**Hand-over after the customer visit: crop-spraying drone**

The buyer supplies spraying equipment to a large tractor maker's dealers. They want an electric multi-rotor drone for orchards and paddies too wet or steep for a tractor. Volume is 20,000 a year. They will pay about 4,800 dollars ex works with one battery, and the tractor maker asks for 3% less each year.

What it must do:
- Carry 20 litres (20 kg) and empty the tank within 8 minutes, on one charge, over a 4 m swath.
- Use the growers' own tips: orange 110-01 flat fan, 0.4 l/min at 3 bar.
- Run on 51.8 V packs that suit the dealers' 14-cell chargers, drawing no more than 6.2 kW in loaded hover.
- Weigh at most 32 kg with battery and empty tank, so that two people can lift it.
- Fold into a van rack 1.3 x 0.8 m and 0.85 m high. One person readies it without tools or loose parts.
- Let tank and battery be swapped by hand in the field. The full tank must stay locked against a 420 N upward jolt.
- Survive a 2 g landing, full, on two feet.
- Hold its height over the crop and see obstacles all round.
- Stand spray mist, fertiliser, dust and a daily hosing down.

Our maker moulds plastics and casts light metal. It can't lay up composites, and its moulds can't unscrew threads. Assembly is by hand, with ordinary drivers.

The designer's answer:

**1. What the aircraft has to lift**

At the brief's limits it weighs 32 + 20 = 52 kg. My estimate is 29 kg empty, so 49 kg at take-off, or 481 N. The other cases are 420 N up on the tank, and a 2 g landing on two feet: 49 x 9.81 x 2 / 2 = 481 N per foot.

**2. Six rotors, direct drive**

At 52 kg, four rotors carry 128 N each and six carry 85 N. With the same propeller, four need about 22% more power (the square root of 6/4), which breaks the 6.2 kW limit. Propellers of equal total area would grow from 838 to 1,026 mm and fold badly. Eight rotors add two motors and two controllers, which the price can't bear.

At 49 kg each rotor lifts 80 N. I estimate 3.1 N m at 2,500 rpm for that, and 137 N for 5.4 N m at 3,300 rpm, both to be tested. The motor gives 3.4 N m rated and 6 N m peak, so it needs no reducer. The 137 N of lift is about a tenth of the static rating of one 6901 bearing; each motor has two. Forward flight also rocks the hub once a turn, so the bell's roof is 5 mm thick at the shaft and thins to 2.2 mm. The rocking loads the bearings sideways as well; their life is to be tested.

**3. A ring that the tank drops through**

The tank's body is 462 mm tall. Slung under a closed frame, it would put the propellers' tops near 0.89 m, over the rack's height. So two hollow end frames and two side beams form a ring, and tank and battery drop through it from above.

The beams are 20 x 44 mm aluminium extrusions, 380 mm long. Each end frame is two PA6-GF30 shells. A one-piece ring would need a far larger mould and leave no way in for the wiring.

**4. Arms that fold past each other**

The rear side arms sit 110 mm below the front ones, so they fold forward beneath them. The two short centre arms fold down.

Carbon tubes would save about 0.6 kg over six arms, but the maker can't make them and the price is tight. I use 38.1 x 1.5 mm 6061-T6 tube. At the root's mouth a long arm sees 137 N x 599 mm = 82 N m; on 1,519 mm³ that is 54 MPa.

An over-centre clamp would lock faster, but it needs adjusting as it wears. A captive sleeve with an M48 x 3 thread draws a 3 degree coned collar tight and takes up wear itself. If it carried all the bending, it would see 85 N m on about 5,300 mm³, or 16 MPa. The price is ten turns per arm.

**5. Keeping 20 litres in its seat**

The tank rests by its shoulders on the beams. A strap over the top would be one more loose end to forget. Instead, a quarter-turn latch under each beam swings a tongue over a ledge in the tank's side. The tank's weight lies ahead of the latches, so a jolt also levers it on the beams behind them, and each latch takes about 300 N, not 210: 300 x 13.5 mm on a 26 x 4.3 mm section (80 mm³) is 51 MPa, against about 100 for damp PA6-GF30. The ledge is level, so the load doesn't turn the latch. A self-closing valve seals the tank as it lifts out.

**6. Spray where the air goes down**

Two nozzles hang under each side arm, the outer one under the motor, so the downwash carries the drops. One large pump would need balancing between arms; four small diaphragm pumps draw through a four-channel meter and feed one arm each.

- Each pump must give 2 x 0.4 = 0.8 l/min. About 370 mm² x 2 mm of stroke at 3,000 rpm displaces 2.2 l/min before losses.
- At 3 bar the plunger takes about 110 N on a 1 mm throw: 0.11 N m at the worst point and 0.04 on average. The motor gives 0.25 peak and 0.08 rated.

**7. Seeing all round with one radar**

Several fixed radars would each need a window, a lead and a seal. One bought 24 GHz head turns inside a sealed drum between the legs, with a second array looking down for height. Its motor gives 0.1 N m and brings the head, of roughly 0.0003 kg m², to 900 rpm in about 0.3 s.

**8. Dry rooms, wet rooms, leads and hoses**

Each end frame has a dry room in its middle for a power board and its plugs, closed by bulkheads, a gasket and grommets. The hinge rooms hold unbroken leads and hoses but no plugs, and drain. The rear board feeds three arms; AWG10 pairs run through the beams to the front board, which feeds the other three. Arm leads run inside the tubes. The front hoses also run inside; the rear ones are tied outside. Sockets under the nose differ in pin count between supplies.

**9. How the pieces are made at 20,000 a year**

- Die-cast A380: motor bases, bells, seats, clamps and arm roots. At 120,000 seats a year the tools pay. Bearing seats and the roots' bores are turned afterwards.
- Moulded PA6-GF30: frame shells, sleeves, blades, brackets. They need draft and even walls. The moulds can't unscrew, so the sleeve's thread is cut afterwards, as are those of the HDPE neck ring and the PP cap.
- Sawn and drilled tube: arms, legs, skids and braces, with no forming tools.
- Blow-moulded HDPE: the tank, with its grip and latch grooves formed along the mould's pull.
- Stamped sheet: cross beam, pump plate, radar plate.
- Die-cut rubber and foam: flat gaskets and pads.
- Bought: stators, magnets, bearings, cells, radar, meter, valves, nozzles, connectors.

One leg serves all four corners, one short tube both centre arms, and one motor, seat and guard all six arms.

**10. Order of assembly and service**

1. Join the beams to the rear upper and front lower shells, with boards and grommets.
2. Pin the arms into the open frames, lay harnesses and front hoses, and close the shells. The rear centre arm hangs by its sleeve until its shell is on.
3. Fit landing gear, radar, arm clips and battery latch.
4. Fit the other sleeves, motors, controllers, spray bars and guards.
5. Fit nose case, pump set and propellers.
6. Lower the tank, fit its latches, then lower the battery.

In service, each blade comes off with its hub bar by two screws, a controller is reached by four cover screws, and the pump set unbolts as one unit.

**11. Check against the brief**

- 20 litres: met on paper, about 21 litres to the brim; to be measured.
- Emptying: met on paper. 8 x 0.4 = 3.2 l/min takes 6.3 minutes, against 8.
- One charge: met on paper for the spraying alone, if the hover power holds. 6.2 kW for 6.3 minutes is 0.65 kWh; the pack holds 51.8 V x 18 Ah = 0.93 kWh. Whether the other 0.28 kWh cover the way out and back, turns and a reserve must be worked out and flown.
- Swath of 4 m: to be tested. The outer nozzles are 1.68 m apart; fans and downwash must do the rest.
- Pack and tips: met in voltage and size. Fourteen cells in series give 51.8 V, and all eight nozzles are 110-01. The chargers' plug is still to be matched.
- 6.2 kW: to be tested. The shafts take 6 x 3.1 N m x 262 rad/s = 4.9 kW, so motors and controllers must reach 79%.
- 32 kg: not shown. My 29 kg is an estimate, and 3 kg is a thin margin for one; all pieces must be weighed before release.
- Rack: met, about 1.17 x 0.66 x 0.75 m folded, blades and tank cap included, in 1.3 x 0.8 x 0.85 m.
- Readying by one person: no tools or loose parts; sixty sleeve turns are slow, and the time is to be tested.
- Swapping by hand: no tools needed. Two quarter turns free the tank and one sprung hook the battery. But a full tank is over 20 kg and must rise about 330 mm at arm's length; that lift is to be tried with growers.
- 420 N on the tank: the latch is at about 51 MPa; the blown ledge is to be tested.
- 2 g landing: to be tested. The feet stand 123 mm beyond the legs, so on two front feet each front leg takes 481 x 417 / 294 = 682 N. That makes about 195 MPa at its upper bracket, and the skid sees about 150 MPa at the shoe's outer screw, against a yield of about 275. Shoes and brackets are unproven too.
- Height and obstacles: to be tested. The four legs stand in the radar's view, so its blind angles must be worked out.
- Mist, fertiliser, dust and hosing: to be tested, above all on the motors, which draw outside air; I claim no IP number.
- Price: not costed. Aluminium tubes, shared pieces and six rotors rather than eight serve it. Pieces and labour must still be added up against 4,800 dollars and the yearly 3% cut.
- Hand assembly: all screws have hex sockets for ordinary drivers. Pressed, soldered and welded joints need stations of their own, still to be planned.

A weak spot I can't accept: the pack is held to 160 A, or 8.3 kW, so all six rotors together sustain only about 1.2 times the full weight, too little to catch 49 kg sinking or thrown by a gust near people. Before release the limit must let through bursts for 6 x 137 N, 1.7 times the weight (6 x 5.4 N m x 346 rad/s / 0.79 = 14.2 kW, or about 307 A if the cells sag to 3.3 V each), with lift, cells, fuses, plug, switches and leads tested at that voltage and current. The plug carries 300 A for a minute and the six 50 A fuses 300 A together, so both need higher ratings; stronger cells may add weight and cost. Current alone may not do it. At 14 x 3.3 = 46.2 V the motors turn at 75 x 46.2 = 3,465 rpm unloaded, and they need 3,300 under load. If the whole 21% loss came off the voltage, they would reach 2,740 rpm and 94 N each, still only 1.2 times the weight. So the winding has to be worked out with the limit: up to about 90 rpm/V, which takes 20% more phase current for the same torque. The model has neither the higher burst limit nor such a winding yet.

A weak spot still open: the closest motors stand 851 mm apart for 838 mm propellers. The 50 mm of height between them shrinks to about 22 mm at the tips, because the rear side motors lean forward. How far arms and blades flex must be worked out before release; if blades can meet, the arms must be longer or further apart in height.

design.py (build123d, millimetres) builds the pieces and their assembly, and ends with product, the parts list, where each made piece names the folder of its shop programs. Its other words: bodies: what moves as one, the first standing still; joins: how the copies of a body hold; joints: a tree, each at 0 in the pose drawn; stops: copies that meet at the end of a range; loops: pins that close a linkage; order: each copy with the way it comes from, and how far; show: about six seconds of the product at work; limbs: a latch, tab or flap that bends as part of its piece; yearly: how many are made in a year; spec: the ratings, loads, sizes and flows of such a product; drives: what moves each axis; tools: tool points with their payload; balances: it walks, flies, swims or balances; harnesses: wires and cables with their ends, holds and runs, cut to length. Part 1 of 5:

FILE: design.py
"""Six-rotor crop sprayer, 20 litres: x to the aircraft's right, y forward, z up."""

import math
from functools import cache

from build123d import *


DRAFT = 1.0  # mouldings
CAST_DRAFT = 2.0  # die castings

# Arms. Each has its own frame: origin on the tube's axis at the hinge, x outward, z up.
LONG_ARM, SHORT_ARM = 680, 420  # hinge to motor
SWEEP = 24  # side arms, from the x axis
REAR_ROLL = 6  # the rear side motors lean forward
HINGE_LEAN = 0.4  # share of that lean in their hinges, so that these arms fold under the front ones
FRONT_SIDE, REAR_SIDE = (216, 166, 558), (197, -176, 448)  # hinges of the right arms
FRONT_CENTRE, REAR_CENTRE = (0, 268, 546), (0, -268, 498)
FRONT_FOLD, REAR_FOLD, CENTRE_FOLD = 120, 113, 65
TUBE_D, TUBE_WALL = 38.1, 1.5
TUBE_START, TUBE_SHORT_OF_MOTOR = 22, 40

# Fold joint, in the arm's frame turned so that the arm folds toward -y
PIVOT_OFFSET = 10
ROOT_R, ROOT_START, ROOT_END, ROOT_NOSE, NOSE_R, ROOT_PLAY = 21.7, 12, 75, 81, 21.2, 0.25
EAR_INSIDE, EAR_OUTSIDE, CHEEK_INSIDE, CHEEK_BOSS = 11.7, 20.7, 22.6, 29.1
SOCKET_END, COLLAR_END, COLLAR_R, COLLAR_CONE = 27, 54, 26.2, 3  # the sleeve draws the coned collar tight on the root
KNUCKLE_R, KNUCKLE_DRAFT, KNUCKLE_SINK, LIP_PLAY = 12, 4, 3, 0.5  # a side root's knuckle fills the frame's window; its pins lie deeper, flush with the cheeks
SLEEVE_START, THREAD_START, THREAD_D, THREAD_PITCH = 29, 57, 48, 3  # thread M48 x 3
PIN_D, PIN_THREAD, PIN_SINK = 12, 8, 1  # the shank stands in a counterbore of the ear, so that no thread is bent
HINGE_BUSH, BUSH_FLANGE = 15, (18, 1.5)  # a side arm's 80 N m at full thrust press its bushes into the cheeks with 18 MPa
CLOCK_X, CLOCK_PIN = 50, (4, 6)  # two pins under the sleeve clock the bonded tube in its root
COLLAR_SCREWS, COLLAR_FLOOR = [(14, -35), (14, 35)], 3.4  # they tie the shells together beside a centre arm's stop

# Motor pod: origin where the motor's axis meets the tube's, x outward
POD_R, POD_NOSE, POD_FLOOR, GUARD_WALL = 61.5, 68.5, -42, 2
DECK_UNDER, DECK_TOP, DECK_TAIL, DECK_HALF = 20, 22.5, -210, 25
CLAMP_FROM, CLAMP_TO, CLAMP_GAP, CLAMP_WELL, SADDLE_WALL = -146, -43, 0.6, 6.5, 2
# the saddle that seat and clamp make round the tube, and that flares into the guard: x, half width at the tube's axis, depth under it
SADDLE_ROWS = [(CLAMP_FROM, 25, 21.2), (-139, 31, 21.6), (-74, 31, 21.6), (-60, 32.2, 22.2), (CLAMP_TO, 35, 23.5)]
RIB_FOOT, RIB_END = 1, 24  # the seat's ribs run on past the motor's outer screws
CLAMP_SCREWS, CLAMP_TAP, CLAMP_DRILL = [(x, y) for x in (-117, -66) for y in (-25, 25)], 15, 18
CLOCK_SCREWS, CLOCK_SEAT = [(-133, 7), (-81, 7)], 31.25  # x and z of the screws that clock the seat on the tube, and y under their heads
MOTOR_PCD = 45
MOTOR_SCREWS = [(sx * MOTOR_PCD / 8**0.5, sy * MOTOR_PCD / 8**0.5) for sx in (-1, 1) for sy in (-1, 1)]
GUARD_SCREWS, GUARD_BOSS, GUARD_TAP = [(-6, -26.5), (-6, 26.5)], 8, 9  # their bosses reach down beside the ribs
ESC_FROM, ESC_TO, ESC_HALF, ESC_TOP, ESC_STEP, COVER_WALL = -208, -78, 23, 41.5, 37, 1.8
HOOD_END, POD_TOP = -57, 30
COVER_ROWS = [(ESC_FROM - 1, 34.5), (-200, 39), (-186, ESC_TOP), (-139, ESC_TOP), (-134, ESC_STEP), (HOOD_END + 1, ESC_STEP)]  # x and top
COVER_RIBS = range(-116, -97, 6)
ESC_CENTRE, ESC_BOARD, ESC_BOARD_Z = (ESC_FROM + ESC_TO) / 2, (122, 40), 24.5  # board
ESC_COVER_SCREWS = [(x, y) for x in (-176, -88.5) for y in (-27, 27)]
ESC_HOLES = [(-56, -15.5), (-56, 15.5), (9, 15.5), (45, -15.8), (45, 15.8)]
ESC_BOARD_SCREWS = [(ESC_CENTRE + x, y) for x, y in ESC_HOLES]
GASKET, GASKET_GAP = 2, 1.6  # flat seals, and what their covers' feet leave them
BOOT_X, BOOT_Z, BOOT_BORE, BOOT_HALF, BOOT_TOP = (ESC_TO - 3, ESC_TO + 10), 29, 7.8, 8, 35  # round the phase leads
WIRE_PORT, WIRE_PORT_D = -190, 22  # where the leads rise from the tube to the controller
AERIAL_X, HOSE_D = -8, 8
HOSE_EXIT, HOSE_EXIT_D = -74, 13  # a front hose leaves its arm beside the drop tube
AIR_SLOTS, AIR_SLOT = [(x, y) for x in (-38, -30, -22) for y in (-18, 18)], (5.2, 16)  # the motor draws its air through the guard's floor
LAMP_WINDOW = (18, 11, -12)  # from x, half width, top
LAMP_BOARD_X, LAMP_BOARD = 11, (30, 24)

# Motor, 100 x 15 stator
STATOR_D, STATOR_BORE, STACK_FROM, STACK_TO, SLOTS, POLES = 100, 60, 38, 53, 36, 42
AIR_GAP, RING_BORE, BELL_D, BELL_FROM, BELL_SEAT, BELL_TOP = 0.4, 105, 108, 32.5, 56, 62
BASE_D, SHAFT_D, BEARING_D, BEARING_W, LOW_BEARING, HIGH_BEARING = 63, 12, 24, 6, 26, 48.5
JOURNAL, BEARING_SEAT = SHAFT_D - 0.01, BEARING_D + 0.03  # slip fits: the inner rings are clamped, the upper outer ring bonded, the lower one sprung
SHAFT_SEAT, BELL_BORE = 12.23, 12.2  # only this step of the shaft is pressed, into the bell
PRELOAD_ROOM = 1.5
BELL_ROOF, VENTS = BELL_TOP - 2.2, [a for a in range(0, 360, 30) if a % 180]
ROOF_HUB, ROOF_TAPER = BELL_TOP - 5, (15, 32)  # the roof thickens toward the shaft, where forward flight rocks it once a turn
OUTER_SPACER, INNER_SPACER = (21, 23.8), (12.1, 14.3)  # bore and outside

# Propeller, 838 across: by blade elements 79 N for 3.1 N m at 2500 rpm (loaded hover), 137 N for 5.4 N m at 3300.
# The thick cuff, and coning that lets the pull relieve the lift, keep a blade to 22 and 33 MPa.
PROP_R, BLADE_PIVOT, POST_TOP, BLADE_ROOT, BLADE_WASHER, BUSH_D, BUSH_LENGTH = 419, 41, 70, 9.8, 1, 8, 12
BAR_UNDER, BAR_THICK, BAR_WIDTH = POST_TOP + BUSH_LENGTH, 4.76, 30
BLADE_Z = BAR_UNDER - BLADE_WASHER - BLADE_ROOT / 2
ROOT_GROOVE = BLADE_ROOT / 2 - 1  # from a root's middle to the floors of its grooves; an O-ring in the lower one sets the drag
# distance from the pivot, leading edge's y, chord, leading edge's z, fall to the trailing edge, thickness, fullness (1: flat root)
BLADE_ROWS = [
    (13, 13, 26, 0, 0, 9.4, 1), (24, 13, 28, 1, 2, 9.2, 0.85), (42, 13.5, 39, 3.5, 8, 8, 0.4), (62, 14, 55, 6, 18, 6.8, 0.1),
    (86, 14, 70, 8, 26, 5.8, 0), (114, 14, 70, 8, 24, 5.2, 0), (150, 13, 63, 8, 19, 4.8, 0), (200, 12, 54, 8, 14, 4.5, 0),
    (260, 10, 44, 8, 9, 4, 0), (320, 7, 34, 8, 6, 3.2, 0), (360, 4, 27, 8, 4, 2.6, 0), (PROP_R - BLADE_PIVOT, 1, 21, 8, 3, 2, 0)]
BLADE_EDGE, BLADE_HEEL = 1.0, 13.6  # land at the edges; radius of the root
# pockets in the cuff's underside and pins in the root leave a skin and ribs that the mould can pack
CUFF_POCKETS, CUFF_END, CUFF_SKIN = [(9.5, 7.4, 7.5), (11.8, 0, -3), (9.5, -7.4, -14)], 58, 4.2  # x and y at the root, y at the end
ROOT_PINS, ROOT_PIN_D, ROOT_RING = 10, 2.6, 8.5
BLADE_SHARES = [(1 - math.cos(math.pi * k / 8)) / 2 for k in range(9)]  # stations along the chord

# Spray bar, in the pod's frame
DROP_X, DROP_D, DROP_TOP, DROP_SOCKET, DROP_FOOT, DROP_BOLT = -100, 25.4, -24, -56, -260, -251
BAR_TOP, BAR_RIM, BAR_BELLY, BAR_WALL = -245, -257, -266, 2.4
BAR_FLARE = [(BAR_RIM, 46, 16.7), (-249, 33, 16.3), (-243, 21.5, 15.7), (-236, 16.4, 15), (-226, 14.4, 14.4)]  # z, half length and half width where the bar sweeps up into its tube
NOZZLES = (2, -288)

# End frames: x, y from, y to, bottom, top, corner radii on top and underneath (each at "from" and at "to").
# The first rows sweep out into the wedge that carries a centre arm, the last ones into a side arm's cheeks.
FRAME_WALL, FRAME_DRAFT, FRONT_TOP = 3, 3, 586.5
REAR_ROWS = [
    (22, -326, -176, 458, 526.2, 5, 7, 10, 12), (35, -296, -176, 458, 526.2, 5, 7, 10, 12), (46, -273, -176, 458, 526.2, 7, 7, 11, 12),
    (58, -256, -176, 457, 527, 13, 7, 13, 13), (74, -246, -176, 455, 535, 23, 8, 15, 15), (95, -241, -176, 450, 539, 32, 10, 17, 16),
    (122, -235, -168, 438, 528, 36, 14, 19, 18), (150, -226, -150, 426, 504, 36, 14, 17, 14), (180, -217, -142, 419.5, 481, 27, 5, 20, 5),
    (208, -215, -153.5, 419.5, 476.5, 22, 4, 20, 4), (240, -226, -169, 419.5, 476.5, 22, 4, 20, 4)]
FRONT_ROWS = [
    (22, 118, 322, 450, FRONT_TOP, 4, 90, 20, 12), (35, 118, 298, 450, FRONT_TOP, 4, 74, 20, 12), (47, 118, 277, 450, FRONT_TOP, 4, 62, 20, 12),
    (60, 118, 261, 450, FRONT_TOP, 4, 55, 20, 12), (78, 118, 254.2, 450, FRONT_TOP, 4, 52, 20, 12), (104, 118, 254.2, 450, FRONT_TOP, 4, 50, 20, 12),
    (135, 115, 246, 459, FRONT_TOP, 4, 42, 20, 18), (165, 117, 230, 482, FRONT_TOP, 4, 24, 18, 24), (196, 130.5, 214, 519, FRONT_TOP, 4, 16, 7, 22),
    (224, 143, 206, 529.5, FRONT_TOP, 4, 14, 4, 20), (258, 158, 215, 529.5, FRONT_TOP, 4, 14, 4, 20)]
REAR_SEAM = [(0, 498), (60, 498), (88, 474), (104, 474), (148, 448), (400, 448)]  # x and z of the seam between the shells
FRONT_SEAM = [(0, 546), (66, 546), (88, 558), (400, 558)]
# x, y, z where the bosses meet, the side that the screw enters from, and its size
REAR_SHELL_SCREWS = [(s * x, y, z, 1, size) for s in (1, -1) for x, y, z, size in ((112, -203, 464, 4.2), (164, -202, 448, 3.5), (186, -206, 448, 3.5))]
FRONT_SHELL_SCREWS = [(s * x, y, z, -1, 4.2) for s in (1, -1) for x, y, z in ((70, 133, 554), (192, 202, 558), (167, 134, 548), (64, 234, 542))]
PIN_RECESS = {"rear": -10, "front": -13.4}  # where the room for a centre arm's pin heads begins, along the arm
SCREW_WELLS = {4.2: (9.6, 5.4, 3.5), 3.5: (7.4, 4.6, 2.9)}  # well, clearance hole and pilot

# The middle of each frame is a dry room for its power board and all plugs: bulkheads in both shells, a soft gasket in the seam,
# and a grommet wherever leads pass. The rooms at the hinges hold only unbroken leads, and drain
BULKHEAD_X, BULKHEAD, CENTRE_BULKHEAD = 95, 2.8, {"rear": -246, "front": 252.6}
DRY_ROOMS = {"rear": [(BULKHEAD_X + 1.5, -176.1), (BULKHEAD_X + 1.5, -240.6), (80, -243.6), (69, -247.5)], "front": [(BULKHEAD_X + 1.5, 118.3), (BULKHEAD_X + 1.5, 254)]}
SEAM_GASKET, SEAM_GAP = 2, 1.5
GROMMET_THICK, GROMMET_SQUEEZE = 8, 0.3
SIDE_NOTCH, CENTRE_NOTCH = (0.5, 44, 36), (-11, 11, 15)  # from, to and depth from the seam
ARM_BORE, TRUNK_BORE, ANTENNA_BORE, CENTRE_BORE = (9.6, 27.4, 8), (33.6, 27.4, 9), (22, 9, 4), (0, 7, 8)  # place, depth and diameter
HOSE_PORT = (117, 226)  # where a front side arm's hose comes in; it is that room's drain as well
DRAINS, DRAIN_D = {"rear": (178, -176), "front": HOSE_PORT}, {"rear": 5, "front": 11}

# Power boards
POWER_BOARD = (124, 46)
REAR_BOARD_AT, FRONT_BOARD_AT = (0, -181, 508), (0, 172, 524)  # middle of the edge that faces the tank
POWER_BOARD_SCREWS = [(s * x, y) for s in (1, -1) for x, y in ((35, 4.5), (17, 41.5))]
BLADE_POSTS, POST_Y, POST_D = 17, 9, 5.5  # battery connector
SIGNAL_POSTS, SIGNAL_D = [(-1.5, 5), (1.5, 5)], 0.8  # its two bus contacts
PLUG_SIZE, SOCKET_SIZE, SOCKET_FLANGE, PLUG_WELL = (54, 14), (51, 12), (58, 18), (56, 17)
WELL_UNDER, WELL_FLOOR, WELL_GASKET, WELL_GAP = 512.8, 514.8, 1.5, 1.2

# Side beams and what hangs on them
BEAM_X, BEAM_Z, BEAM_Y = (128, 148), (466, 510), (-190, 190)
BEAM_MID, BEAM_LEVEL = sum(BEAM_X) / 2, sum(BEAM_Z) / 2
BEAM_WEB, BEAM_LAND, BEAM_FLANGE = 2.5, 5, 6  # the webs are thicker along both rows of screws
REAR_BEAM_SCREWS, FRONT_BEAM_SCREWS = (-182, -167, -152), (134, 157, 180)
REAR_POCKET, FRONT_POCKET, POCKET_FLOOR = (-214, -138), (112, 196), 4
# Ribs in the rear upper shell: two webs carry the cheeks of each beam's hood on to the back wall, others cross the hood at and
# between its screws, and two lead to the side arm's pivot. Each is given by the ends of its foot
HOOD_RIB, HOOD_INNER, HOOD_OUTER, HOOD_WEB_FOOT, PIVOT_RIB_FOOT, PIVOT_RIB_END = 2.8, 125, 153, 462, 468.5, 193
HOOD_WEBS = [((HOOD_INNER, -168, 484), (HOOD_INNER, -222, 515)), ((HOOD_OUTER, -146, HOOD_WEB_FOOT), (HOOD_OUTER, -230, HOOD_WEB_FOOT))]
HOOD_CROSS_RIBS = [((HOOD_INNER, y, BEAM_Z[1]), (HOOD_OUTER, y, BEAM_Z[1])) for y in sorted({y + aside for y in REAR_BEAM_SCREWS for aside in (-7.5, 0, 7.5)})]
PIVOT_RIBS = [((HOOD_OUTER, y0, PIVOT_RIB_FOOT), (PIVOT_RIB_END, y1, PIVOT_RIB_FOOT)) for y0, y1 in ((-161.5, -161.5), (-186, -170.5))]
CLIP_Y, LOW_CLIP_Y, CLIP_WIDTH, CLIP_SCREW = -121, 93, 18, 12
SIDE_SCREW_Z = (477, 499)
DIVIDER_Y, DIVIDER_SCREW_Y = -76, -60
GUIDE_Y, GUIDE_SCREWS = (-138, -98), [(y, SIDE_SCREW_Z[1]) for y in (-128, -108)]  # ribs on the battery straddle these guides
SHEET, BEND_R = 2.28, 3

# Landing gear
GEAR_Y, TRACK, STANCE = -12, 494, 294
SPLAY_X, SPLAY_Y = 10, 8
LEG_D, LEG_WALL, LEG_FROM, LEG_TO = 22.225, 1.2, 6, 488  # along the leg, from the skid's top
LEG_BOLTS, CLAMP_BOLT = (28, 408, 472), 172
SKID_W, SKID_H, SKID_WALL, SKID_Z, SKID_LENGTH = 25.4, 12.7, 1.2, 5, 584
SKID_TOP = SKID_Z + SKID_H
FOOT_Y, FOOT_SIZE = 270, (42, 56, 26)
SHOE_SCREW, SHOE_HEIGHT, SHOE_SOLE = 29, 42, 4
BRACE_D, BRACE_AT, BRACE_GAP, BRACE_BOLT = 19.05, 172.5, 17.5, 26
LEG_WAY = Vector(-math.tan(math.radians(SPLAY_X)), -math.tan(math.radians(SPLAY_Y)), 1).normalized()
BRACE_X, BRACE_Y, BRACE_Z = Vector(TRACK / 2, STANCE / 2, SKID_TOP) + LEG_WAY * BRACE_AT
BRACKET_SCREWS = [*[(y, z) for y in (30, 52) for z in SIDE_SCREW_Z], (82.5, SIDE_SCREW_Z[0])]  # from the gear's middle
FITTING_Y, FITTING_Z, FITTING_HALF = 66, 385, 22  # fittings on the legs' brackets lead the rear hoses past the sump
FITTING_SCREWS, FITTING_FOOT, FITTING_EYE = [(FITTING_Y + s * 12, FITTING_Z - 13) for s in (1, -1)], 4, 8

# Radar, about the gear's middle
RADAR_D, RADAR_FLOOR, RADAR_SEAM, RADAR_LID = 142, 42, 161, 170.5
RADAR_TOP = BRACE_Z - BRACE_D / 2 - SHEET
RADAR_SCREWS = [(x, y) for x in (-42, 42) for y in (-36, 36)]
RADAR_MOTOR_SCREWS = [(-20, 0), (20, 0), (0, 20)]
RADAR_LEAD, RADAR_LEAD_D, RADAR_ROTOR, RADOME_SCREW_Z = (0, -19), 13, 146, 155
# Two O-rings seal it: one in the base's skirt, under the radome's screws, and one on the motor, round its screws and its lead
RADAR_SKIRT, SKIRT_R, SKIRT_GROOVE, SKIRT_GROOVE_R = 145, RADAR_D / 2 - 2.2, (147, 150.3), 66.8  # the skirt's lower end, and its radius at the seam
RADAR_PAD, RADAR_PAD_D, LID_GROOVE, LID_GROOVE_DEPTH = RADAR_LID + 1.2, 66, (27.7, 29.8), 1.15
PLATE_TAP, PLATE_DRILL, RADOME_TAP, RADOME_DRILL = 9.5, 11.5, 5, 6.5  # the base's threads are blind
CARRIER_SCREWS, HEAD_SCREWS = [(-16, 6), (16, 6)], [(-24, 100), (24, 100)]
PLATE_BOLTS = [(x, s * BRACE_Y) for x in (-44, 44) for s in (-1, 1)]

# Tank
TANK_WALL, TANK_SEAM = 2.5, 8
TANK_Y, TANK_HALF, SUMP_HALF = (-68, 114), 185, 123
TANK_FLOOR, TANK_SHOULDER, TANK_TOP, HANDLE_TOP = 232, BEAM_Z[1], 694, 736
TANK_GROOVES, BACK_GROOVE = (376, 440), -32  # they stiffen the sump's sides and back
GRIP_RECESS, RECESS_DEPTH = 36, 7  # half width; room for the hand at the battery's handle
TANK_FEET, TANK_FOOT, FOOT_HIGH = 82, (56, 96), 34  # it stands on them with its valve 5 mm off the ground
NECK_AT, NECK_LEAN, NECK_D = (-136, 702), 26, 104  # x and z of the mouth
CAP_THREAD, CAP_PITCH = 100, 3  # M100 x 3
CAP_D, CAP_SKIRT, CAP_TURN, COLLAR_D, COLLAR_FOOT = 118, 3.5, -22, 112, -6.5
COUPLING_SCREWS, COUPLING_SEAT, COUPLING_TOP, SUCTION_Z = [(-22, 0), (22, 0)], 200, 226, 189
LEVEL_AT = (-40, 68)

# Tank latches: under each beam, between the legs' brackets, a quarter turn swings a tongue over a ledge of the sump
TANK_LATCH_Y, TANK_LATCH_OPEN, TANK_LATCH_BACK = GEAR_Y, 90, 9
TONGUE_REACH, TONGUE_HALF, TONGUE_BEVEL, TONGUE_THICK, TONGUE_PLAY = 24, 13, 7, 4.3, 0.7
TONGUE_RAMP, LATCH_LUG = (6, 1.5), (6, 5)  # length and height
FIN_X, FIN_FROM, FIN_REACH, FIN_DEPTH = (4, 7), 10, 22, 17
TANK_LEDGE, LEDGE_DEPTH, LEDGE_ROOM = BEAM_Z[0] - TONGUE_THICK - TONGUE_PLAY, 10, 10  # its level, and the depth and height of the groove over it
LATCH_BUSH, LATCH_SPRING = 5, (8.2, 14, 0.3)  # the screw clamps the bush, whose length sets the squeeze of the spring that gives the drag

# Pumps and meter. A pump's frame: z along its motor, y toward its head.
PUMP_X, PUMP_Z, PLATE_Y = (-96, -32, 32, 96), 415, 118
PUMP_FACE = PLATE_Y + SHEET
PUMP_SIZE, PUMP_DECK, PUMP_BACK, PUMP_BOLT, THROW = 44, 26, -19, 17.5, 1
PUMP_SHAFT_D, PUMP_FLAT, PUMP_PILOT, PUMP_BEARING = 6, 2.5, 22, (10, 19, 5)  # the overhung shaft carries the plunger's load on a bearing 6800
PUMP_EARS, PUMP_MOTOR_SCREWS = [(-25, -8), (25, -8)], [(-17.3, -14), (17.3, 14)]
PORT_OFFSET, DIAPHRAGM, DIAPHRAGM_SQUEEZED = 8, 1.5, 1.25
METER_HALF, METER_Z, METER_Y = 112, (292, 322), PUMP_FACE + PUMP_SIZE / 2 - PORT_OFFSET
METER_SCREWS, DIVIDER_SCREWS = (-64, 64), [(x, y) for x in (-106, -35, 35, 106) for y in (-10.5, 10.5)]

# Battery, about the middle of its case
PACK_Y, PACK_HALF, PACK_DEPTH, PACK_FLOOR, PACK_SEAM, PACK_TOP = -126, 116, 47, 326, 530, 554
PACK_WALL, PACK_FLANGE, PACK_NOSE = 2.2, 3, -77
CELLS, CELL, CELL_PITCH, TAB_Y, TAB_WIDTH = 14, (13.6, 76, 195), 14.8, 24, 14
PACK_VENT_X, PACK_VENT_Z, PACK_VENT = 97, PACK_FLOOR + 56, 4  # two breathers in the back relieve the sealed case
BMS_Z = 532
PACK_SCREWS = [(s * x, y) for s in (1, -1) for x, y in ((120.4, -20), (120.4, 20), (36, -62))]
HANDLE_Y, HANDLE_FOOT, KEYPAD_Y = -20, 70, -56
LATCH_Y, LATCH_SCREW_Y, LATCH_Z, LATCH_HALF = PACK_Y + PACK_NOSE - 0.6, -218, 526.5, 18

# Nose case and antennas
CASE_HALF, CASE_Y, CASE_FLOOR, CASE_SEAT, CASE_WALL, CASE_GASKET = 106, (121, 251), 450, 512.8, 2.2, 2.5
CASE_TOP = CASE_SEAT - 0.8 * CASE_GASKET  # the screws' bosses meet with the gasket squeezed by a fifth
CASE_SCREWS = [(x, y) for x in (-93, 93) for y in (148, 230)]
DECK_Y, SPRAY_BOARD, FLIGHT_BOARD, SPRAY_Z, SPACER = 184, (160, 68), (116, 68), 473, 8
DECK_SCREWS = [(x, y) for x in (-53, 53) for y in (-29, 29)]
CASE_PORTS, CASE_PORT_Y, SPRAY_PLUG_Y = (-70, -36, -18, 0, 18, 36, 70), 230, 211  # sealed sockets in the floor, and their plugs on the spray board
NOSE_VENT = (0, 156)  # a breather in the floor gives the barometers the outside pressure
FLOOR_WINDOWS, CASE_RECESS = (-60, 60), 515  # leads between the frame's dry room and the case, inside both gaskets
EYE_Z, LAMP_X, EYE_NUT = 491, 62, 8
RTK_AT, RTK_Z = (160, 188), FRONT_TOP + 1.5
BOARD = 1.6


# ---------------------------------------------------------------- features that many pieces share


def tan(degrees):
    return math.tan(math.radians(degrees))


def sin(degrees):
    return math.sin(math.radians(degrees))


def cos(degrees):
    return math.cos(math.radians(degrees))


def cut(tools):
    add(tools, mode=Mode.SUBTRACT)


def keep(tool):
    add(tool, mode=Mode.INTERSECT)


def inset(corners, by):
    """The outline of corners (x, y, radius) moved inward."""
    points = [Vector(c[0], c[1]) for c in corners]
    sense = math.copysign(1, sum(a.cross(b).Z for a, b in zip(points, points[1:] + points[:1])))
    moved = []
    for k, (corner, here) in enumerate(zip(corners, points)):
        come, go = (here - points[k - 1]).normalized(), (points[(k + 1) % len(points)] - here).normalized()
        place = here + Vector(-come.Y - go.Y, come.X + go.X) * (sense * by / (1 + come.dot(go)))
        radius = max(corner[2] - by * math.copysign(1, sense * come.cross(go).Z), 0.3) if corner[2:] and corner[2] else 0
        moved.append((place.X, place.Y, radius))
    return moved


def outline(corners):
    """A face through corners (x, y) or (x, y, radius)."""
    with BuildSketch() as sketch:
        with BuildLine():
            Polyline(*[c[:2] for c in corners], close=True)
        make_face()
        for x, y, radius in (c for c in corners if c[2:] and c[2]):
            fillet(sketch.vertices().sort_by_distance((x, y, 0))[0], radius)
    return sketch.face()


def oblong(x0, x1, y0, y1, r=0):
    return [(x0, y0, r), (x1, y0, r), (x1, y1, r), (x0, y1, r)]


def centred(size, r=2):
    return oblong(-size[0] / 2, size[0] / 2, -size[1] / 2, size[1] / 2, r)


def both_sides(half):
    """A whole outline from its half at +x."""
    return [*half, *[(-c[0], *c[1:]) for c in reversed(half) if c[0]]]


def fore_and_aft(half):
    """A whole outline from its half at +y."""
    return [*half, *[(x, -y, *radius) for x, y, *radius in reversed(half)]]


def prism(corners, z0, z1, draft=DRAFT, on=Plane.XY):
    """The outline at z0, narrowing by the draft toward z1."""
    with BuildPart() as body:
        if draft:
            loft([on.offset(z0) * outline(corners), on.offset(z1) * outline(inset(corners, abs(z1 - z0) * tan(draft)))], ruled=True)
        else:
            extrude(on.offset(z0) * outline(corners), z1 - z0, dir=on.z_dir)
    return body.part


def block(x0, x1, y0, y1, z0, z1, r=0, draft=0, on=Plane.XY):
    return prism(oblong(x0, x1, y0, y1, r), z0, z1, draft, on)


def turned(profile, at=(0, 0), on=Plane.XY, arc=360):
    """A profile of (radius, height) or (radius, height, corner radius), revolved about the plane's normal."""
    with BuildPart() as body:
        revolve(Plane.XZ * outline(profile), Axis.Z, arc)
    return on.location * Pos(*at[:2]) * body.part


def peg(d, z0, z1, at=(0, 0), draft=0, on=Plane.XY):
    """A boss, pin or hole of diameter d at z0, narrowing by the draft toward z1."""
    return turned([(0, z0), (d / 2, z0), (d / 2 - abs(z1 - z0) * tan(draft), z1), (0, z1)], at, on)


def ring(bore, d, z0, z1, at=(0, 0), on=Plane.XY):
    return turned([(bore / 2, z0), (d / 2, z0), (d / 2, z1), (bore / 2, z1)], at, on)


def mirrored(piece, about=Plane.XZ):
    with BuildPart() as other:
        add(piece.mirror(about))
    return other.part


def plain(*solids):
    with BuildPart() as piece:
        for solid in solids:
            add(solid)
    return piece.part


ALONG_X = Plane.YZ  # sketch in (y, z), height along x
ALONG_Y = Plane.ZX  # sketch in (z, x), height along y
FRONT_VIEW = Plane.XZ  # sketch in (x, z), height along -y


# ---------------------------------------------------------------- motor and propeller


def motor_base_casting():
    with BuildPart() as base:
        add(turned([(11.6, DECK_TOP), (32, DECK_TOP), (31.6, STACK_FROM), (30.7, STACK_FROM), (30.3, STACK_TO), (28.2, STACK_TO), (27.2, 25.5, 1.5),
                    (15.4, 25.5, 1.5), (14.3, 56), (10, 56), (10.1, 54), (10.8, 54)]))
        add([peg(8.6, 25, 31, at, CAST_DRAFT) for at in MOTOR_SCREWS])
        with PolarLocations(0, 4):
            add(block(13, 29.6, -1.5, 1.5, 25, 44, draft=1.5))
        cut([peg(3, DECK_TOP, 31, at, 1.5) for at in MOTOR_SCREWS])
    return base.part


def make_motor_base():
    with BuildPart() as base:
        add(motor_base_casting())
        cut([ring(STATOR_BORE - 0.06, 70, STACK_FROM, 60), ring(BASE_D, 70, DECK_TOP, STACK_FROM)])
        seat, lip = BEARING_SEAT / 2, HIGH_BEARING + BEARING_W
        cut(turned([(0, DECK_TOP), (seat + 0.5, DECK_TOP), (seat, DECK_TOP + 0.5), (seat, lip), (0, lip)]))  # for two bearings 6901
        cut([peg(4, DECK_TOP, 32, at) for at in MOTOR_SCREWS])
    return base.part


def bell_vents():
    """Notches in the skirt: above the rotor ring they let out the air that the fan ribs throw."""
    return [Rot(0, 0, angle) * block(49, BELL_D / 2 + 2, -8, 8, 53, BELL_ROOF, draft=3) for angle in VENTS]


def bell_casting():
    under, (thick, thin) = BELL_ROOF, ROOF_TAPER
    with BuildPart() as bell:
        add(turned([(5.4, BELL_TOP), (BELL_D / 2 - 0.3, BELL_TOP, 1.5), (BELL_D / 2, BELL_SEAT), (52.9, BELL_SEAT), (52.8, 53.6), (50.4, 53.6), (50.1, under),
                    (thin, under), (thick, ROOF_HUB), (8.1, ROOF_HUB, 2), (7.9, HIGH_BEARING + BEARING_W), (5.7, HIGH_BEARING + BEARING_W)]))
        with PolarLocations(0, 12, 15):  # fan ribs
            add(block(thick, 51, -1, 1, under + 0.5, under - 2.4, draft=5))
        cut(bell_vents())
        for x in (-BLADE_PIVOT, BLADE_PIVOT):
            add(peg(22.4, BELL_TOP, POST_TOP, (x, 0), CAST_DRAFT))
            cut(turned([(4.6, under - 0.1), (8.6, under - 0.1), (8, POST_TOP - 3), (5.4, POST_TOP - 3)], (x, 0)))
            cut(peg(3.9, POST_TOP, under - 0.1, (x, 0), 1.5))
    return bell.part


def make_motor_bell():
    with BuildPart() as bell:
        add(bell_casting())
        cut([ring(RING_BORE - 0.06, 112, 50, BELL_SEAT), ring(BELL_D - 0.4, 112, 50, BELL_TOP)])
        cut(peg(BELL_BORE, 50, BELL_TOP))
        cut([peg(5, 58, POST_TOP, (x, 0)) for x in (-BLADE_PIVOT, BLADE_PIVOT)])
    return bell.part


SHAFT_END = LOW_BEARING + 0.3  # short, so that the retainer clamps both inner rings and their spacer to the bell
SHAFT_STEP = HIGH_BEARING + BEARING_W + 0.2
SHAFT_PROFILE = [(JOURNAL / 2 - 0.5, SHAFT_END), (JOURNAL / 2, SHAFT_END + 0.5), (JOURNAL / 2, SHAFT_STEP), (SHAFT_SEAT / 2, SHAFT_STEP + 0.5), (SHAFT_SEAT / 2, BELL_TOP),
                 (9, BELL_TOP), (9, BELL_TOP + 2.5), (4, BELL_TOP + 9), (4, BAR_UNDER - 0.7), (3.5, BAR_UNDER - 0.2)]
SHAFT_TAP, SHAFT_DRILL = 12, 16


def make_motor_shaft():
    with BuildPart() as shaft:
        add(turned([(0, SHAFT_END), *SHAFT_PROFILE, (0, SHAFT_PROFILE[-1][1])]))
        cut([peg(5, SHAFT_END, SHAFT_END + SHAFT_TAP), peg(4.2, SHAFT_END, SHAFT_END + SHAFT_DRILL)])
    return shaft.part


def make_rotor_ring():
    return plain(ring(RING_BORE, BELL_D - 0.4, BELL_FROM, BELL_SEAT))


def make_bearing_spacer():
    return plain(ring(*OUTER_SPACER, LOW_BEARING + BEARING_W + PRELOAD_ROOM, HIGH_BEARING))


def curved_washer(bore, d, strip, room):
    r, bite = d / 2 + 0.1, 0.2
    with BuildPart() as washer:
        with BuildSketch(Plane.XZ):
            with BuildLine():
                under, over = (ThreePointArc((-r, z - bite), (0, z + room + bite - strip), (r, z - bite)) for z in (0, strip))
                add([under, over])
                Line(under @ 0, over @ 0)
                Line(under @ 1, over @ 1)
            make_face()
        extrude(amount=r, both=True)
        keep(ring(bore, d, -1, room + 1))
    return washer.part


def make_preload_washer():
    return curved_washer(19, OUTER_SPACER[1] - 0.2, 0.25, PRELOAD_ROOM)


def make_shaft_spacer():
    return plain(ring(*INNER_SPACER, LOW_BEARING + BEARING_W, HIGH_BEARING))


def make_stator():
    with BuildPart() as stator:
        add(ring(STATOR_BORE, 72, STACK_FROM, STACK_TO))
        with PolarLocations(0, SLOTS):
            add(prism([(35, -2.6), (47.5, -3.6), (47.5, 3.6), (35, 2.6)], STACK_FROM - 3.5, STACK_TO + 3.5, 0))  # coils
        add(ring(94, STATOR_D, STACK_FROM, STACK_TO))
        add(block(-44, -36, -8, 8, DECK_TOP + 1, STACK_FROM - 3))  # the phase leads leave here
    return stator.part


def make_magnet_ring():
    with BuildPart() as magnets:
        add(ring(STATOR_D + 2 * AIR_GAP, RING_BORE - 0.06, STACK_FROM - 0.5, STACK_TO + 0.5))
        with PolarLocations(0, POLES):
            cut(block(50, 52, -0.5, 0.5, STACK_FROM - 1, STACK_TO + 1))
    return magnets.part


def blade_camber(row, share):
    """The point of a section's middle line at that share of the chord."""
    x, lead, chord, high, fall, _, full = row
    return Vector(x, lead - chord * share, high - fall * share + (1 - full) * 0.16 * chord * share * (1 - share))


def blade_curve(points):
    return Edge.make_spline(points, parameters=BLADE_SHARES)


def blade_section(row):
    thick, full = row[5:]
    half = [(BLADE_EDGE + (thick - BLADE_EDGE) * (0.97 * full + (1 - full) * 2.5 * s**0.5 * (1 - s))) / 2 for s in BLADE_SHARES]
    upper, lower = ([blade_camber(row, s) + Vector(0, 0, side * h) for s, h in zip(BLADE_SHARES, half)] for side in (1, -1))
    nose, tail = blade_camber(row, 0) + Vector(0, 0.3, 0), blade_camber(row, 1) - Vector(0, 0.3, 0)
    return Wire([Edge.make_line(nose, upper[0]), blade_curve(upper), Edge.make_line(upper[-1], tail),
                 Edge.make_line(tail, lower[-1]), blade_curve(lower[::-1]), Edge.make_line(lower[0], nose)])


@cache
def make_blade_ccw():
    r, end = BLADE_HEEL, CUFF_END
    foil = Solid.make_loft([blade_section(row) for row in BLADE_ROWS])
    with BuildPart() as blade:
        for side in (1, -1):
            add(prism([(-r, -r, r - 0.5), (r + 2, -r, 4), (r + 2, r, 4), (-r, r, r - 0.5)], 0, side * BLADE_ROOT / 2))
        add(foil)
        cut(peg(BUSH_D + 0.2, -BLADE_ROOT, BLADE_ROOT))
        cut([turned([(6.6, side * (ROOT_GROOVE + 2)), (10.4, side * (ROOT_GROOVE + 2)), (9.9, side * ROOT_GROOVE), (7.1, side * ROOT_GROOVE)]) for side in (1, -1)])
        for x, y0, y1 in CUFF_POCKETS:
            cut(prism([(x, y0 - 1.4, 0.9), (end, y1 - 3, 2), (end, y1 + 3, 2), (x, y0 + 1.4, 0.9)], -12, 8) & Pos(-4, 0, -CUFF_SKIN) * foil)
        with PolarLocations(ROOT_RING, ROOT_PINS, 180 / ROOT_PINS):
            cut(peg(ROOT_PIN_D, BLADE_ROOT / 2, -1, draft=DRAFT))
    return blade.part


def make_blade_cw():
    return mirrored(make_blade_ccw())


HUB_BAR = oblong(-BLADE_PIVOT - 17, BLADE_PIVOT + 17, -BAR_WIDTH / 2, BAR_WIDTH / 2, 14)


def make_hub_bar():
    with BuildPart() as bar:
        add(prism(HUB_BAR, 0, BAR_THICK, 0))
        with Locations((-BLADE_PIVOT, 0, BAR_THICK), (BLADE_PIVOT, 0, BAR_THICK)):
            CounterSinkHole(2.75, 5.6, counter_sink_angle=90)  # ISO 10642 M5
    return bar.part


# ---------------------------------------------------------------- motor pod


def tube_bed(x0, x1, side):
    """Room for the arm tube in a half clamp that lies on that side of it."""
    r = TUBE_D / 2
    return plain(peg(TUBE_D, x0, x1, on=ALONG_X), prism(both_sides([(r * cos(8), side * r * sin(8)), (r / cos(8) + 3 * tan(8), -3 * side)]), x0, x1, 0, ALONG_X))


def saddle(wall=0.0, top=DECK_UNDER):
    """The outside of seat and clamp round the tube, or with a wall the room in them."""
    sections = []
    for x, half, deep in SADDLE_ROWS:
        flank, low = lambda s, z: (x, s * (half - wall + (-abs(z) if wall > 0 else z) * tan(1.5)), z), 1.6 * wall - deep
        curves = [Edge.make_bezier(flank(s, 0), flank(s, 0.66 * low), (x, 0.66 * s * (half - wall), low), (x, 0, low)) for s in (1, -1)]
        sections.append(Wire([*curves, *Wire.make_polygon([flank(1, 0), flank(1, top), flank(-1, top), flank(-1, 0)], close=False).edges()]))
    return Solid.make_loft(sections, ruled=True)


def saddle_pockets(walls, z0, z1):
    """The room in the saddle between cross walls (x, thickness at z0)."""
    room = saddle(SADDLE_WALL, DECK_UNDER + 1)
    return [room & block(x0 + t0 / 2, x1 - t1 / 2, -50, 50, z0, z1, draft=-1.5) for (x0, t0), (x1, t1) in zip(walls, walls[1:])]

def seat_casting():
    neck = ESC_TO + 1
    with BuildPart() as seat:
        rim = oblong(-POD_R, POD_NOSE, -POD_R, POD_R, POD_R - 0.6)
        loft([Plane.XY.offset(z) * outline(plan) for plan, z in ((rim, DECK_UNDER), (inset(rim, 0.1), 21.5), (oblong(-57, 57, -57, 57, 56.4), POD_TOP))], ruled=True)
        plan = [(x, half + DECK_UNDER * tan(1.5)) for x, half, _ in SADDLE_ROWS]
        add(prism(fore_and_aft(plan), DECK_UNDER, DECK_TOP, 8))
        shoulders = (([(neck, 31), (-56, 32, 24), (-40, 45)], DECK_UNDER), ([(neck + 0.5, 24), (-56, 26, 24), (-38, 41)], POD_TOP))  # they sweep from the cover into the pod's rim
        loft([Plane.XY.offset(z) * outline(fore_and_aft(half)) for half, z in shoulders], ruled=True)
        catch = LOW_BEARING - 0.4  # a ring just under the lower bearing
        cut(turned([(0, POD_TOP), (55.2, POD_TOP), (54.85, DECK_TOP + 0.7), (54.15, DECK_TOP), (11.9, DECK_TOP), (11.8, catch), (9.6, catch), (9.3, DECK_UNDER), (0, DECK_UNDER)]))
        cut(block(neck - 1, -50, -9, 9, DECK_TOP, POD_TOP + 1, draft=-5))  # way for the phase leads
        tail = fore_and_aft([(DECK_TAIL, DECK_HALF, 7), (CLAMP_FROM + 2, DECK_HALF)])
        add([prism(tail, DECK_UNDER, DECK_TOP, CAST_DRAFT), prism(tail, DECK_UNDER, 10, 1.5)])
        add(saddle() & block(CLAMP_FROM, CLAMP_TO, -50, 50, DECK_UNDER, CLAMP_GAP, draft=1.5))
        cut(block(DECK_TAIL + 2.4, CLAMP_FROM - 0.5, 2.4 - DECK_HALF, DECK_HALF - 2.4, DECK_UNDER, 0, 4, -CAST_DRAFT))
        cut(saddle_pockets([*((x, 7.6) for x, _ in CLOCK_SCREWS), (CLAMP_TO, 6)], DECK_UNDER, 0))
        cut(block(CLAMP_FROM + 2.5, CLOCK_SCREWS[0][0] - 4.2, -24, 24, DECK_UNDER, 0, 2, -1.5))
        cut([block(neck + 2.5, -60, *sorted((s * 12, s * 20.4)), DECK_UNDER, POD_TOP - 2.5, 2, 3) for s in (1, -1)])
        cut([peg(7, DECK_UNDER, POD_TOP - 4.5, (-56, s * 24), 3) for s in (1, -1)])
        taper = prism([(CLAMP_TO - 3, DECK_TOP), (CLAMP_TO - 3, RIB_FOOT), (RIB_END + 1, DECK_UNDER - 1), (RIB_END + 1, DECK_TOP)], -30, 30, 0, FRONT_VIEW)
        for s in (1, -1):  # ribs that lead the lift into the clamp
            add(taper & block(CLAMP_TO - 2, RIB_END, *sorted((s * (DECK_HALF - 3.4), s * (DECK_HALF - 0.2))), DECK_UNDER, RIB_FOOT, draft=1.5))
        add([block(x - 4.4, x + 4.4, *sorted((y * 0.82, y * 1.6)), DECK_UNDER, CLAMP_GAP, 1.5, 1.5) & saddle(1, DECK_TOP) for x, y in CLAMP_SCREWS])
        for places, d, low, high in ((ESC_COVER_SCREWS, 7.6, 15, DECK_TOP), (ESC_BOARD_SCREWS, 6.8, 18, ESC_BOARD_Z), (GUARD_SCREWS, 9, GUARD_BOSS, DECK_TOP)):
            add([peg(d, DECK_UNDER, z, at, CAST_DRAFT) for at in places for z in (low, high)])
        cut(tube_bed(DECK_TAIL - 1, CLAMP_TO + 1, 1))
        cut(peg(WIRE_PORT_D, DECK_UNDER - 1, DECK_TOP + 1, (WIRE_PORT, 0), -4))
        cut([peg(4.5, DECK_UNDER, DECK_TOP, at, -4) for at in MOTOR_SCREWS])
        cut([peg(17, DECK_UNDER, DECK_TOP, (44 * cos(a), 44 * sin(a)), -4) for a in (-112, -60, -30, 0, 30, 60, 112)])  # cooling air
        cut([*(peg(3.1, GUARD_BOSS, DECK_TOP, at, 1) for at in GUARD_SCREWS), *(peg(3.1, CLAMP_GAP, CLAMP_GAP + 12, at, 1) for at in CLAMP_SCREWS)])
    return seat.part


def make_motor_seat():
    with BuildPart() as seat:
        add(seat_casting())
        cut([peg(d, GUARD_BOSS, z, at) for at in GUARD_SCREWS for d, z in ((4, GUARD_BOSS + GUARD_TAP), (3.3, DECK_TOP))])
        cut([peg(d, CLAMP_GAP, CLAMP_GAP + deep, at) for at in CLAMP_SCREWS for d, deep in ((4, CLAMP_TAP), (3.3, CLAMP_DRILL))])
        cut([peg(3, low, ESC_BOARD_Z, at) for places, low in ((ESC_COVER_SCREWS, 14), (ESC_BOARD_SCREWS, 17)) for at in places])
        cut([peg(4, -40, 40, at, on=FRONT_VIEW) for at in CLOCK_SCREWS])
    return seat.part


ESC_RIM, COVER_FOOT = oblong(ESC_FROM, ESC_TO, -ESC_HALF, ESC_HALF, 5), DECK_TOP + GASKET_GAP
COVER_EAR = COVER_FOOT + 2.7


def esc_lead_notch():
    squeeze = 0.4
    return block(ESC_TO - 6, ESC_TO + 4, squeeze - BOOT_HALF, BOOT_HALF - squeeze, DECK_TOP, BOOT_TOP - squeeze, draft=6)


HOOD, HOOD_FOOT = oblong(ESC_TO - 8, HOOD_END, 2.5 - ESC_HALF, ESC_HALF - 2.5, 3), POD_TOP + 0.4  # it carries the cover on over the phase leads


def cover_roof(wall=0.0):
    """All that lies under the cover's stepped and bevelled top."""
    half = ESC_HALF - 4 - 0.4 * wall
    return Solid.make_loft([(ALONG_X.offset(x) * outline(both_sides([(half, top - wall), (half + 25, top - wall - 25)]))).wire() for x, top in COVER_ROWS], ruled=True)


def below_hood():
    return prism(HOOD, HOOD_FOOT, COVER_FOOT, -3)


def hood_notch():
    return block(HOOD_END - 4, HOOD_END + 1.5, -BOOT_HALF - 0.6, BOOT_HALF + 0.6, COVER_FOOT, BOOT_TOP - 0.4, draft=6)


def make_controller_cover():
    with BuildPart() as cover:
        add([prism(ESC_RIM, COVER_FOOT, ESC_TOP + 1, 3), prism(HOOD, HOOD_FOOT, ESC_TOP, 3)])
        add(below_hood() & block(ESC_TO - 4, ESC_TO + 0.1, -30, 30, COVER_FOOT, HOOD_FOOT, draft=-CAST_DRAFT))
        keep(cover_roof())
        add([block(x - 1.7, x + 1.7, -ESC_HALF - 1.6, ESC_HALF + 1.6, COVER_FOOT, ESC_TOP, draft=2.5) & cover_roof(-2.4) for x in COVER_RIBS])
        add([block(x - 4, x + 4, *sorted((y * 0.8, y * 1.14)), COVER_FOOT, COVER_EAR, 2.5, 3) for x, y in ESC_COVER_SCREWS])
        add([peg(6.6, COVER_FOOT, DECK_TOP, at, 3) for at in ESC_COVER_SCREWS])
        in_hood = block(ESC_TO + 0.5, HOOD_END - COVER_WALL, 4.5 - ESC_HALF, ESC_HALF - 4.5, HOOD_FOOT, ESC_TOP, 1.5, 3)
        cut([room & cover_roof(COVER_WALL) for room in (prism(inset(ESC_RIM, COVER_WALL), COVER_FOOT, ESC_TOP, 3), in_hood)])
        cut([esc_lead_notch(), hood_notch()])
        cut([peg(3.4, DECK_TOP, COVER_EAR, at, -3) for at in ESC_COVER_SCREWS])
    return cover.part


def boot_pin():
    return peg(BOOT_BORE, BOOT_X[0], BOOT_X[1] + 30, (0, BOOT_Z), on=ALONG_X)


def make_controller_seal():
    """The cover's gasket, in one with the boot that grips the sleeved phase leads."""
    with BuildPart() as seal:
        add(prism(inset(ESC_RIM, -0.5), DECK_TOP, DECK_TOP + GASKET))
        cut(prism(inset(ESC_RIM, 2.4), DECK_TOP, DECK_TOP + GASKET, -DRAFT))
        add(block(*BOOT_X, -BOOT_HALF, BOOT_HALF, DECK_TOP, BOOT_TOP, draft=6))
        cut(boot_pin())
    return seal.part


def make_port_grommet():
    """Lines the holes in seat and tube; its flange seals against the controller's underside"""
    r, top = WIRE_PORT_D / 2, ESC_BOARD_Z + 0.4
    return plain(turned([(r - 1.5, 12), (r - 0.5, 12), (r, 13), (r + 0.15, DECK_TOP), (r + 1.9, DECK_TOP), (r + 2, top), (r - 1.3, top)]))


def clamp_casting(*sockets):
    hull = saddle() & block(CLAMP_FROM + 0.5, CLAMP_TO - 0.5, -50, 50, -CLAMP_GAP, -30, draft=CAST_DRAFT)
    bosses = plain(*(block(x - 5.6, x + 5.6, *sorted((y * 0.72, y * 1.6)), -CLAMP_GAP, -30, 3, -CAST_DRAFT) for x, y in CLAMP_SCREWS))
    with BuildPart() as clamp:
        add([hull, *sockets])
        cut([pocket - bosses for pocket in saddle_pockets([(CLAMP_FROM, 7), *((x, 3.6) for x, _ in CLAMP_SCREWS[::2]), (CLAMP_TO, 7)], -24, 0)])
        cut(tube_bed(CLAMP_FROM - 1, CLAMP_TO + 1, -1))
        cut([peg(d, -CLAMP_WELL, z, at, -CAST_DRAFT) for at in CLAMP_SCREWS for d, z in ((4.5, 0), (7.6, -30))])
    return clamp.part


def make_tube_clamp():
    return clamp_casting()


def drop_clamp_holes():
    """The drop tube's vent, and a way for the hose or a drain."""
    return [peg(DROP_D - 3.4, -10, DROP_TOP, (DROP_X, 0), -4), peg(HOSE_EXIT_D, -16, -26, (HOSE_EXIT, 0), -5)]


def make_drop_clamp():
    r = DROP_D / 2
    with BuildPart() as clamp:
        add(clamp_casting(turned([(0, -14), (r + 7, -14), (r + 2.6, -32, 40), (r + 1.7, DROP_SOCKET), (0, DROP_SOCKET)], (DROP_X, 0))))
        cut(peg(DROP_D + 0.2, DROP_TOP, DROP_SOCKET, (DROP_X, 0), -0.6))
        cut(drop_clamp_holes())
    return clamp.part


def guard_body(wall=0.0):
    """Round at the seat, with a nose outward, nearly square at the floor, with the outer face sloping most."""
    r = POD_R - 0.2
    top, floor = oblong(-r, POD_NOSE - 0.2, -r, r, r - 0.6), oblong(-50, 32, -39, 39, 24)
    with BuildPart() as body:
        loft([Plane.XY.offset(z) * outline(inset(corners, wall * 1.05)) for corners, z in ((top, DECK_UNDER), (floor, POD_FLOOR))], ruled=True)
        if wall:
            split(bisect_by=Plane.XY.offset(POD_FLOOR + wall))
        fillet(body.edges().group_by(Axis.Z)[0], 6 - wall)
    return body.part


def lamp_window(gap=0.0):
    x, half, top = LAMP_WINDOW
    return block(x + gap, 80, gap - half, half - gap, POD_FLOOR - 1, top - gap, draft=2)


def guard_notch():
    return Pos(0.5, 0) * saddle(-0.5, DECK_UNDER + 1) & block(-70, CLAMP_TO + 1, -50, 50, -40, 40)


GUARD_WELL = GUARD_BOSS - 3.2  # under the heads of the guard's screws


def make_motor_guard():
    floor = POD_FLOOR + GUARD_WALL
    with BuildPart() as guard:
        add(guard_body())
        cut(guard_body(GUARD_WALL))
        add([peg(13, floor - 0.5, GUARD_BOSS, at, 0.6) for at in GUARD_SCREWS])
        add([block(LAMP_BOARD_X - 6, LAMP_BOARD_X, y - 0.8, y + 0.8, floor - 0.5, floor + 8, draft=0.6) for y in (-12, 12)])
        cut([peg(8, GUARD_WELL, POD_FLOOR - 1, at, -0.6) for at in GUARD_SCREWS])
        cut([peg(4.5, GUARD_WELL, GUARD_BOSS, at) for at in GUARD_SCREWS])
        cut(peg(8.2, POD_FLOOR, floor, (AERIAL_X, 0)))  # for the aerial, or a drain
        cut([Pos(*at) * prism(centred(AIR_SLOT), POD_FLOOR, floor, -DRAFT) for at in AIR_SLOTS])
        cut([lamp_window(), guard_notch()])
    return guard.part


def make_lamp_lens():
    with BuildPart() as lens:
        add(guard_body())
        cut(guard_body(GUARD_WALL))
        keep(lamp_window(0.05))
    return lens.part


# ---------------------------------------------------------------- arm and fold joint


def clock_frame(k):
    """In an arm's tube, z along the pins that clock it."""
    return TUBE[k].inverse() * JOINT[k] * Pos(CLOCK_X, 0) * Rot(90, 0, 0)


def arm_tube(k):
    arm = ARMS[k][3]
    with BuildPart() as tube:
        add(ring(TUBE_D - 2 * TUBE_WALL, TUBE_D, TUBE_START, arm - TUBE_SHORT_OF_MOTOR, on=ALONG_X))
        cut(peg(WIRE_PORT_D, 0, 30, (arm + WIRE_PORT, 0)))
        cut([peg(4.2, -30, 30, (arm + x, z), on=FRONT_VIEW) for x, z in CLOCK_SCREWS])
        if k in AERIAL_ARMS:
            cut(peg(HOSE_EXIT_D + 3, 0, -30, (arm + HOSE_EXIT, 0)))
        cut(clock_frame(k) * peg(CLOCK_PIN[0] + 0.1, -30, 30))
    return tube.part


def make_front_tube():
    return arm_tube(5)


def make_left_rear_tube():
    return arm_tube(2)


def make_right_rear_tube():
    return arm_tube(4)


def make_short_tube():
    return arm_tube(0)


ROOT_BORE = TUBE_D + 0.2  # glue gap


def pin_sink(k):
    return 0 if k in CENTRE_ARMS else KNUCKLE_SINK


def root_core(sink):
    """The bore, and in a knuckle the pocket between its ears."""
    bore, half = turned([(0, ROOT_START - 2), (17, ROOT_START - 2), (17.3, TUBE_START + 0.4), (17.9, TUBE_START + 0.4), (18.9, ROOT_NOSE), (0, ROOT_NOSE)], on=ALONG_X), EAR_INSIDE - sink + 0.2
    return plain(bore, block(-14.6, -2, -half, half, ROOT_START - 1, -7, 1, DRAFT, ALONG_X)) if sink else bore


def root_casting(sink):
    thread, lean, r = THREAD_D / 2 + 0.3, PIVOT_OFFSET * tan(0.6), KNUCKLE_R
    with BuildPart() as root:
        if sink:
            knuckle = [(-r, -r, r - 0.3), (SOCKET_END - 1, -r, 3), (SOCKET_END - 1, r), (-r, r, r - 0.3)]
            add([Pos(0, -PIVOT_OFFSET) * prism(knuckle, 0, s * (EAR_OUTSIDE - sink), KNUCKLE_DRAFT) for s in (1, -1)])
        else:
            add(prism([(-9, -2 * PIVOT_OFFSET, 8), (ROOT_START + 9, -2 * PIVOT_OFFSET, 6), (ROOT_START + 10, 0), (-10, 0)], -30, 30, 0))
            keep([prism([(0, s * (EAR_INSIDE - 0.3)), (0, s * (EAR_OUTSIDE + lean)), (-30, s * (EAR_OUTSIDE - 2 * lean)), (-30, s * (EAR_INSIDE + 0.6))], -20, 40, 0, ALONG_X) for s in (1, -1)])
        add(turned([(0, ROOT_START - 1.5), (ROOT_R, ROOT_START), (ROOT_R, THREAD_START), (thread, THREAD_START + 2), (thread, ROOT_END),
                    (NOSE_R, ROOT_END + 0.3), (NOSE_R, ROOT_NOSE), (0, ROOT_NOSE)], on=ALONG_X))
        cut(root_core(sink))
    return root.part


def machined_root(sink):
    with BuildPart() as root:
        add(root_casting(sink))
        r = ROOT_BORE / 2
        cut(turned([(0, TUBE_START), (r, TUBE_START), (r, ROOT_NOSE - 1), (r + 0.5, ROOT_NOSE), (0, ROOT_NOSE)], on=ALONG_X))
        cut(ring(THREAD_D, 60, THREAD_START, ROOT_NOSE, on=ALONG_X))
        cut(peg(PIN_THREAD, -30, 30, (0, -PIVOT_OFFSET)))
        cut([peg(PIN_D, s * (EAR_OUTSIDE - sink - PIN_SINK), s * 30, (0, -PIVOT_OFFSET)) for s in (1, -1)])
        cut(peg(CLOCK_PIN[0], -30, 30, (CLOCK_X, 0), on=FRONT_VIEW))
    return root.part


def make_arm_root():
    return machined_root(KNUCKLE_SINK)


def make_centre_root():
    return machined_root(0)


SLEEVE_END, SLEEVE_R, SLEEVE_THREAD_END = ROOT_NOSE + 7.5, 28.6, ROOT_END + 3
SLEEVE_LIP, RING_SEAT = ROOT_NOSE + 5.2, TUBE_D / 2 + 2.5  # its bore squeezes a 3 mm O-ring wherever the cone goes tight, so it can't shake loose


def collar_radius(x):
    return COLLAR_R - (x - SOCKET_END) * tan(COLLAR_CONE)


def sleeve_moulding():
    minor, lip = THREAD_D / 2 - 0.541 * THREAD_PITCH, SLEEVE_LIP
    with BuildPart() as sleeve:
        throat, mouth = ((collar_radius(x) + 0.02, x) for x in (THREAD_START - 0.5, SLEEVE_START))
        add(turned([mouth, (SLEEVE_R, SLEEVE_START), (28, THREAD_START - 4), (26.8, THREAD_START + 2), (26.2, SLEEVE_END, 4), (TUBE_D / 2 + 0.3, SLEEVE_END), (TUBE_D / 2 + 0.4, lip),
                    (RING_SEAT - 0.04, lip), (RING_SEAT + 0.03, SLEEVE_THREAD_END + 2.5), (minor - 0.1, SLEEVE_THREAD_END + 1), (minor + 0.16, THREAD_START), throat]))
        with PolarLocations(0, 2):  # grip ridges
            add(block(27.2, 30.5, -3, 3, SLEEVE_START, THREAD_START - 3, 1.2, 1))
    return sleeve.part


def make_lock_sleeve():
    with BuildPart() as sleeve:
        add(sleeve_moulding())
        cut(peg(THREAD_D, THREAD_START - 2, SLEEVE_THREAD_END))
    return sleeve.part


PIN_SEAT, PIN_SHANK = CHEEK_BOSS + 0.2, PIN_D - 0.06
PIN_SHOULDER, PIN_HEAD, PIN_KEY, PIN_SOCKET = PIN_SEAT - EAR_OUTSIDE + PIN_SINK, 2.4, 6, 5
PIN_RUN_OUT, PIN_TIP = -PIN_SHOULDER - 1.25, -PIN_SHOULDER - 8.2
PIN_HEAD_PROFILE = [(PIN_SHANK / 2, 0), (8.5, 0), (8.5, PIN_HEAD - 1), (7.5, PIN_HEAD), (0, PIN_HEAD)]


def make_hinge_pin():
    thread, neck = PIN_THREAD / 2, (PIN_THREAD - 0.81) / 2
    with BuildPart() as pin:
        add(turned([(0, PIN_TIP), (thread, PIN_TIP), (thread, PIN_RUN_OUT), (neck, PIN_RUN_OUT), (neck, -PIN_SHOULDER), (PIN_SHANK / 2, -PIN_SHOULDER), *PIN_HEAD_PROFILE]))
        with BuildSketch(Plane.XY.offset(PIN_HEAD)):
            RegularPolygon(PIN_KEY / 2, 6, major_radius=False)
        extrude(amount=-PIN_SOCKET, mode=Mode.SUBTRACT)
    return pin.part
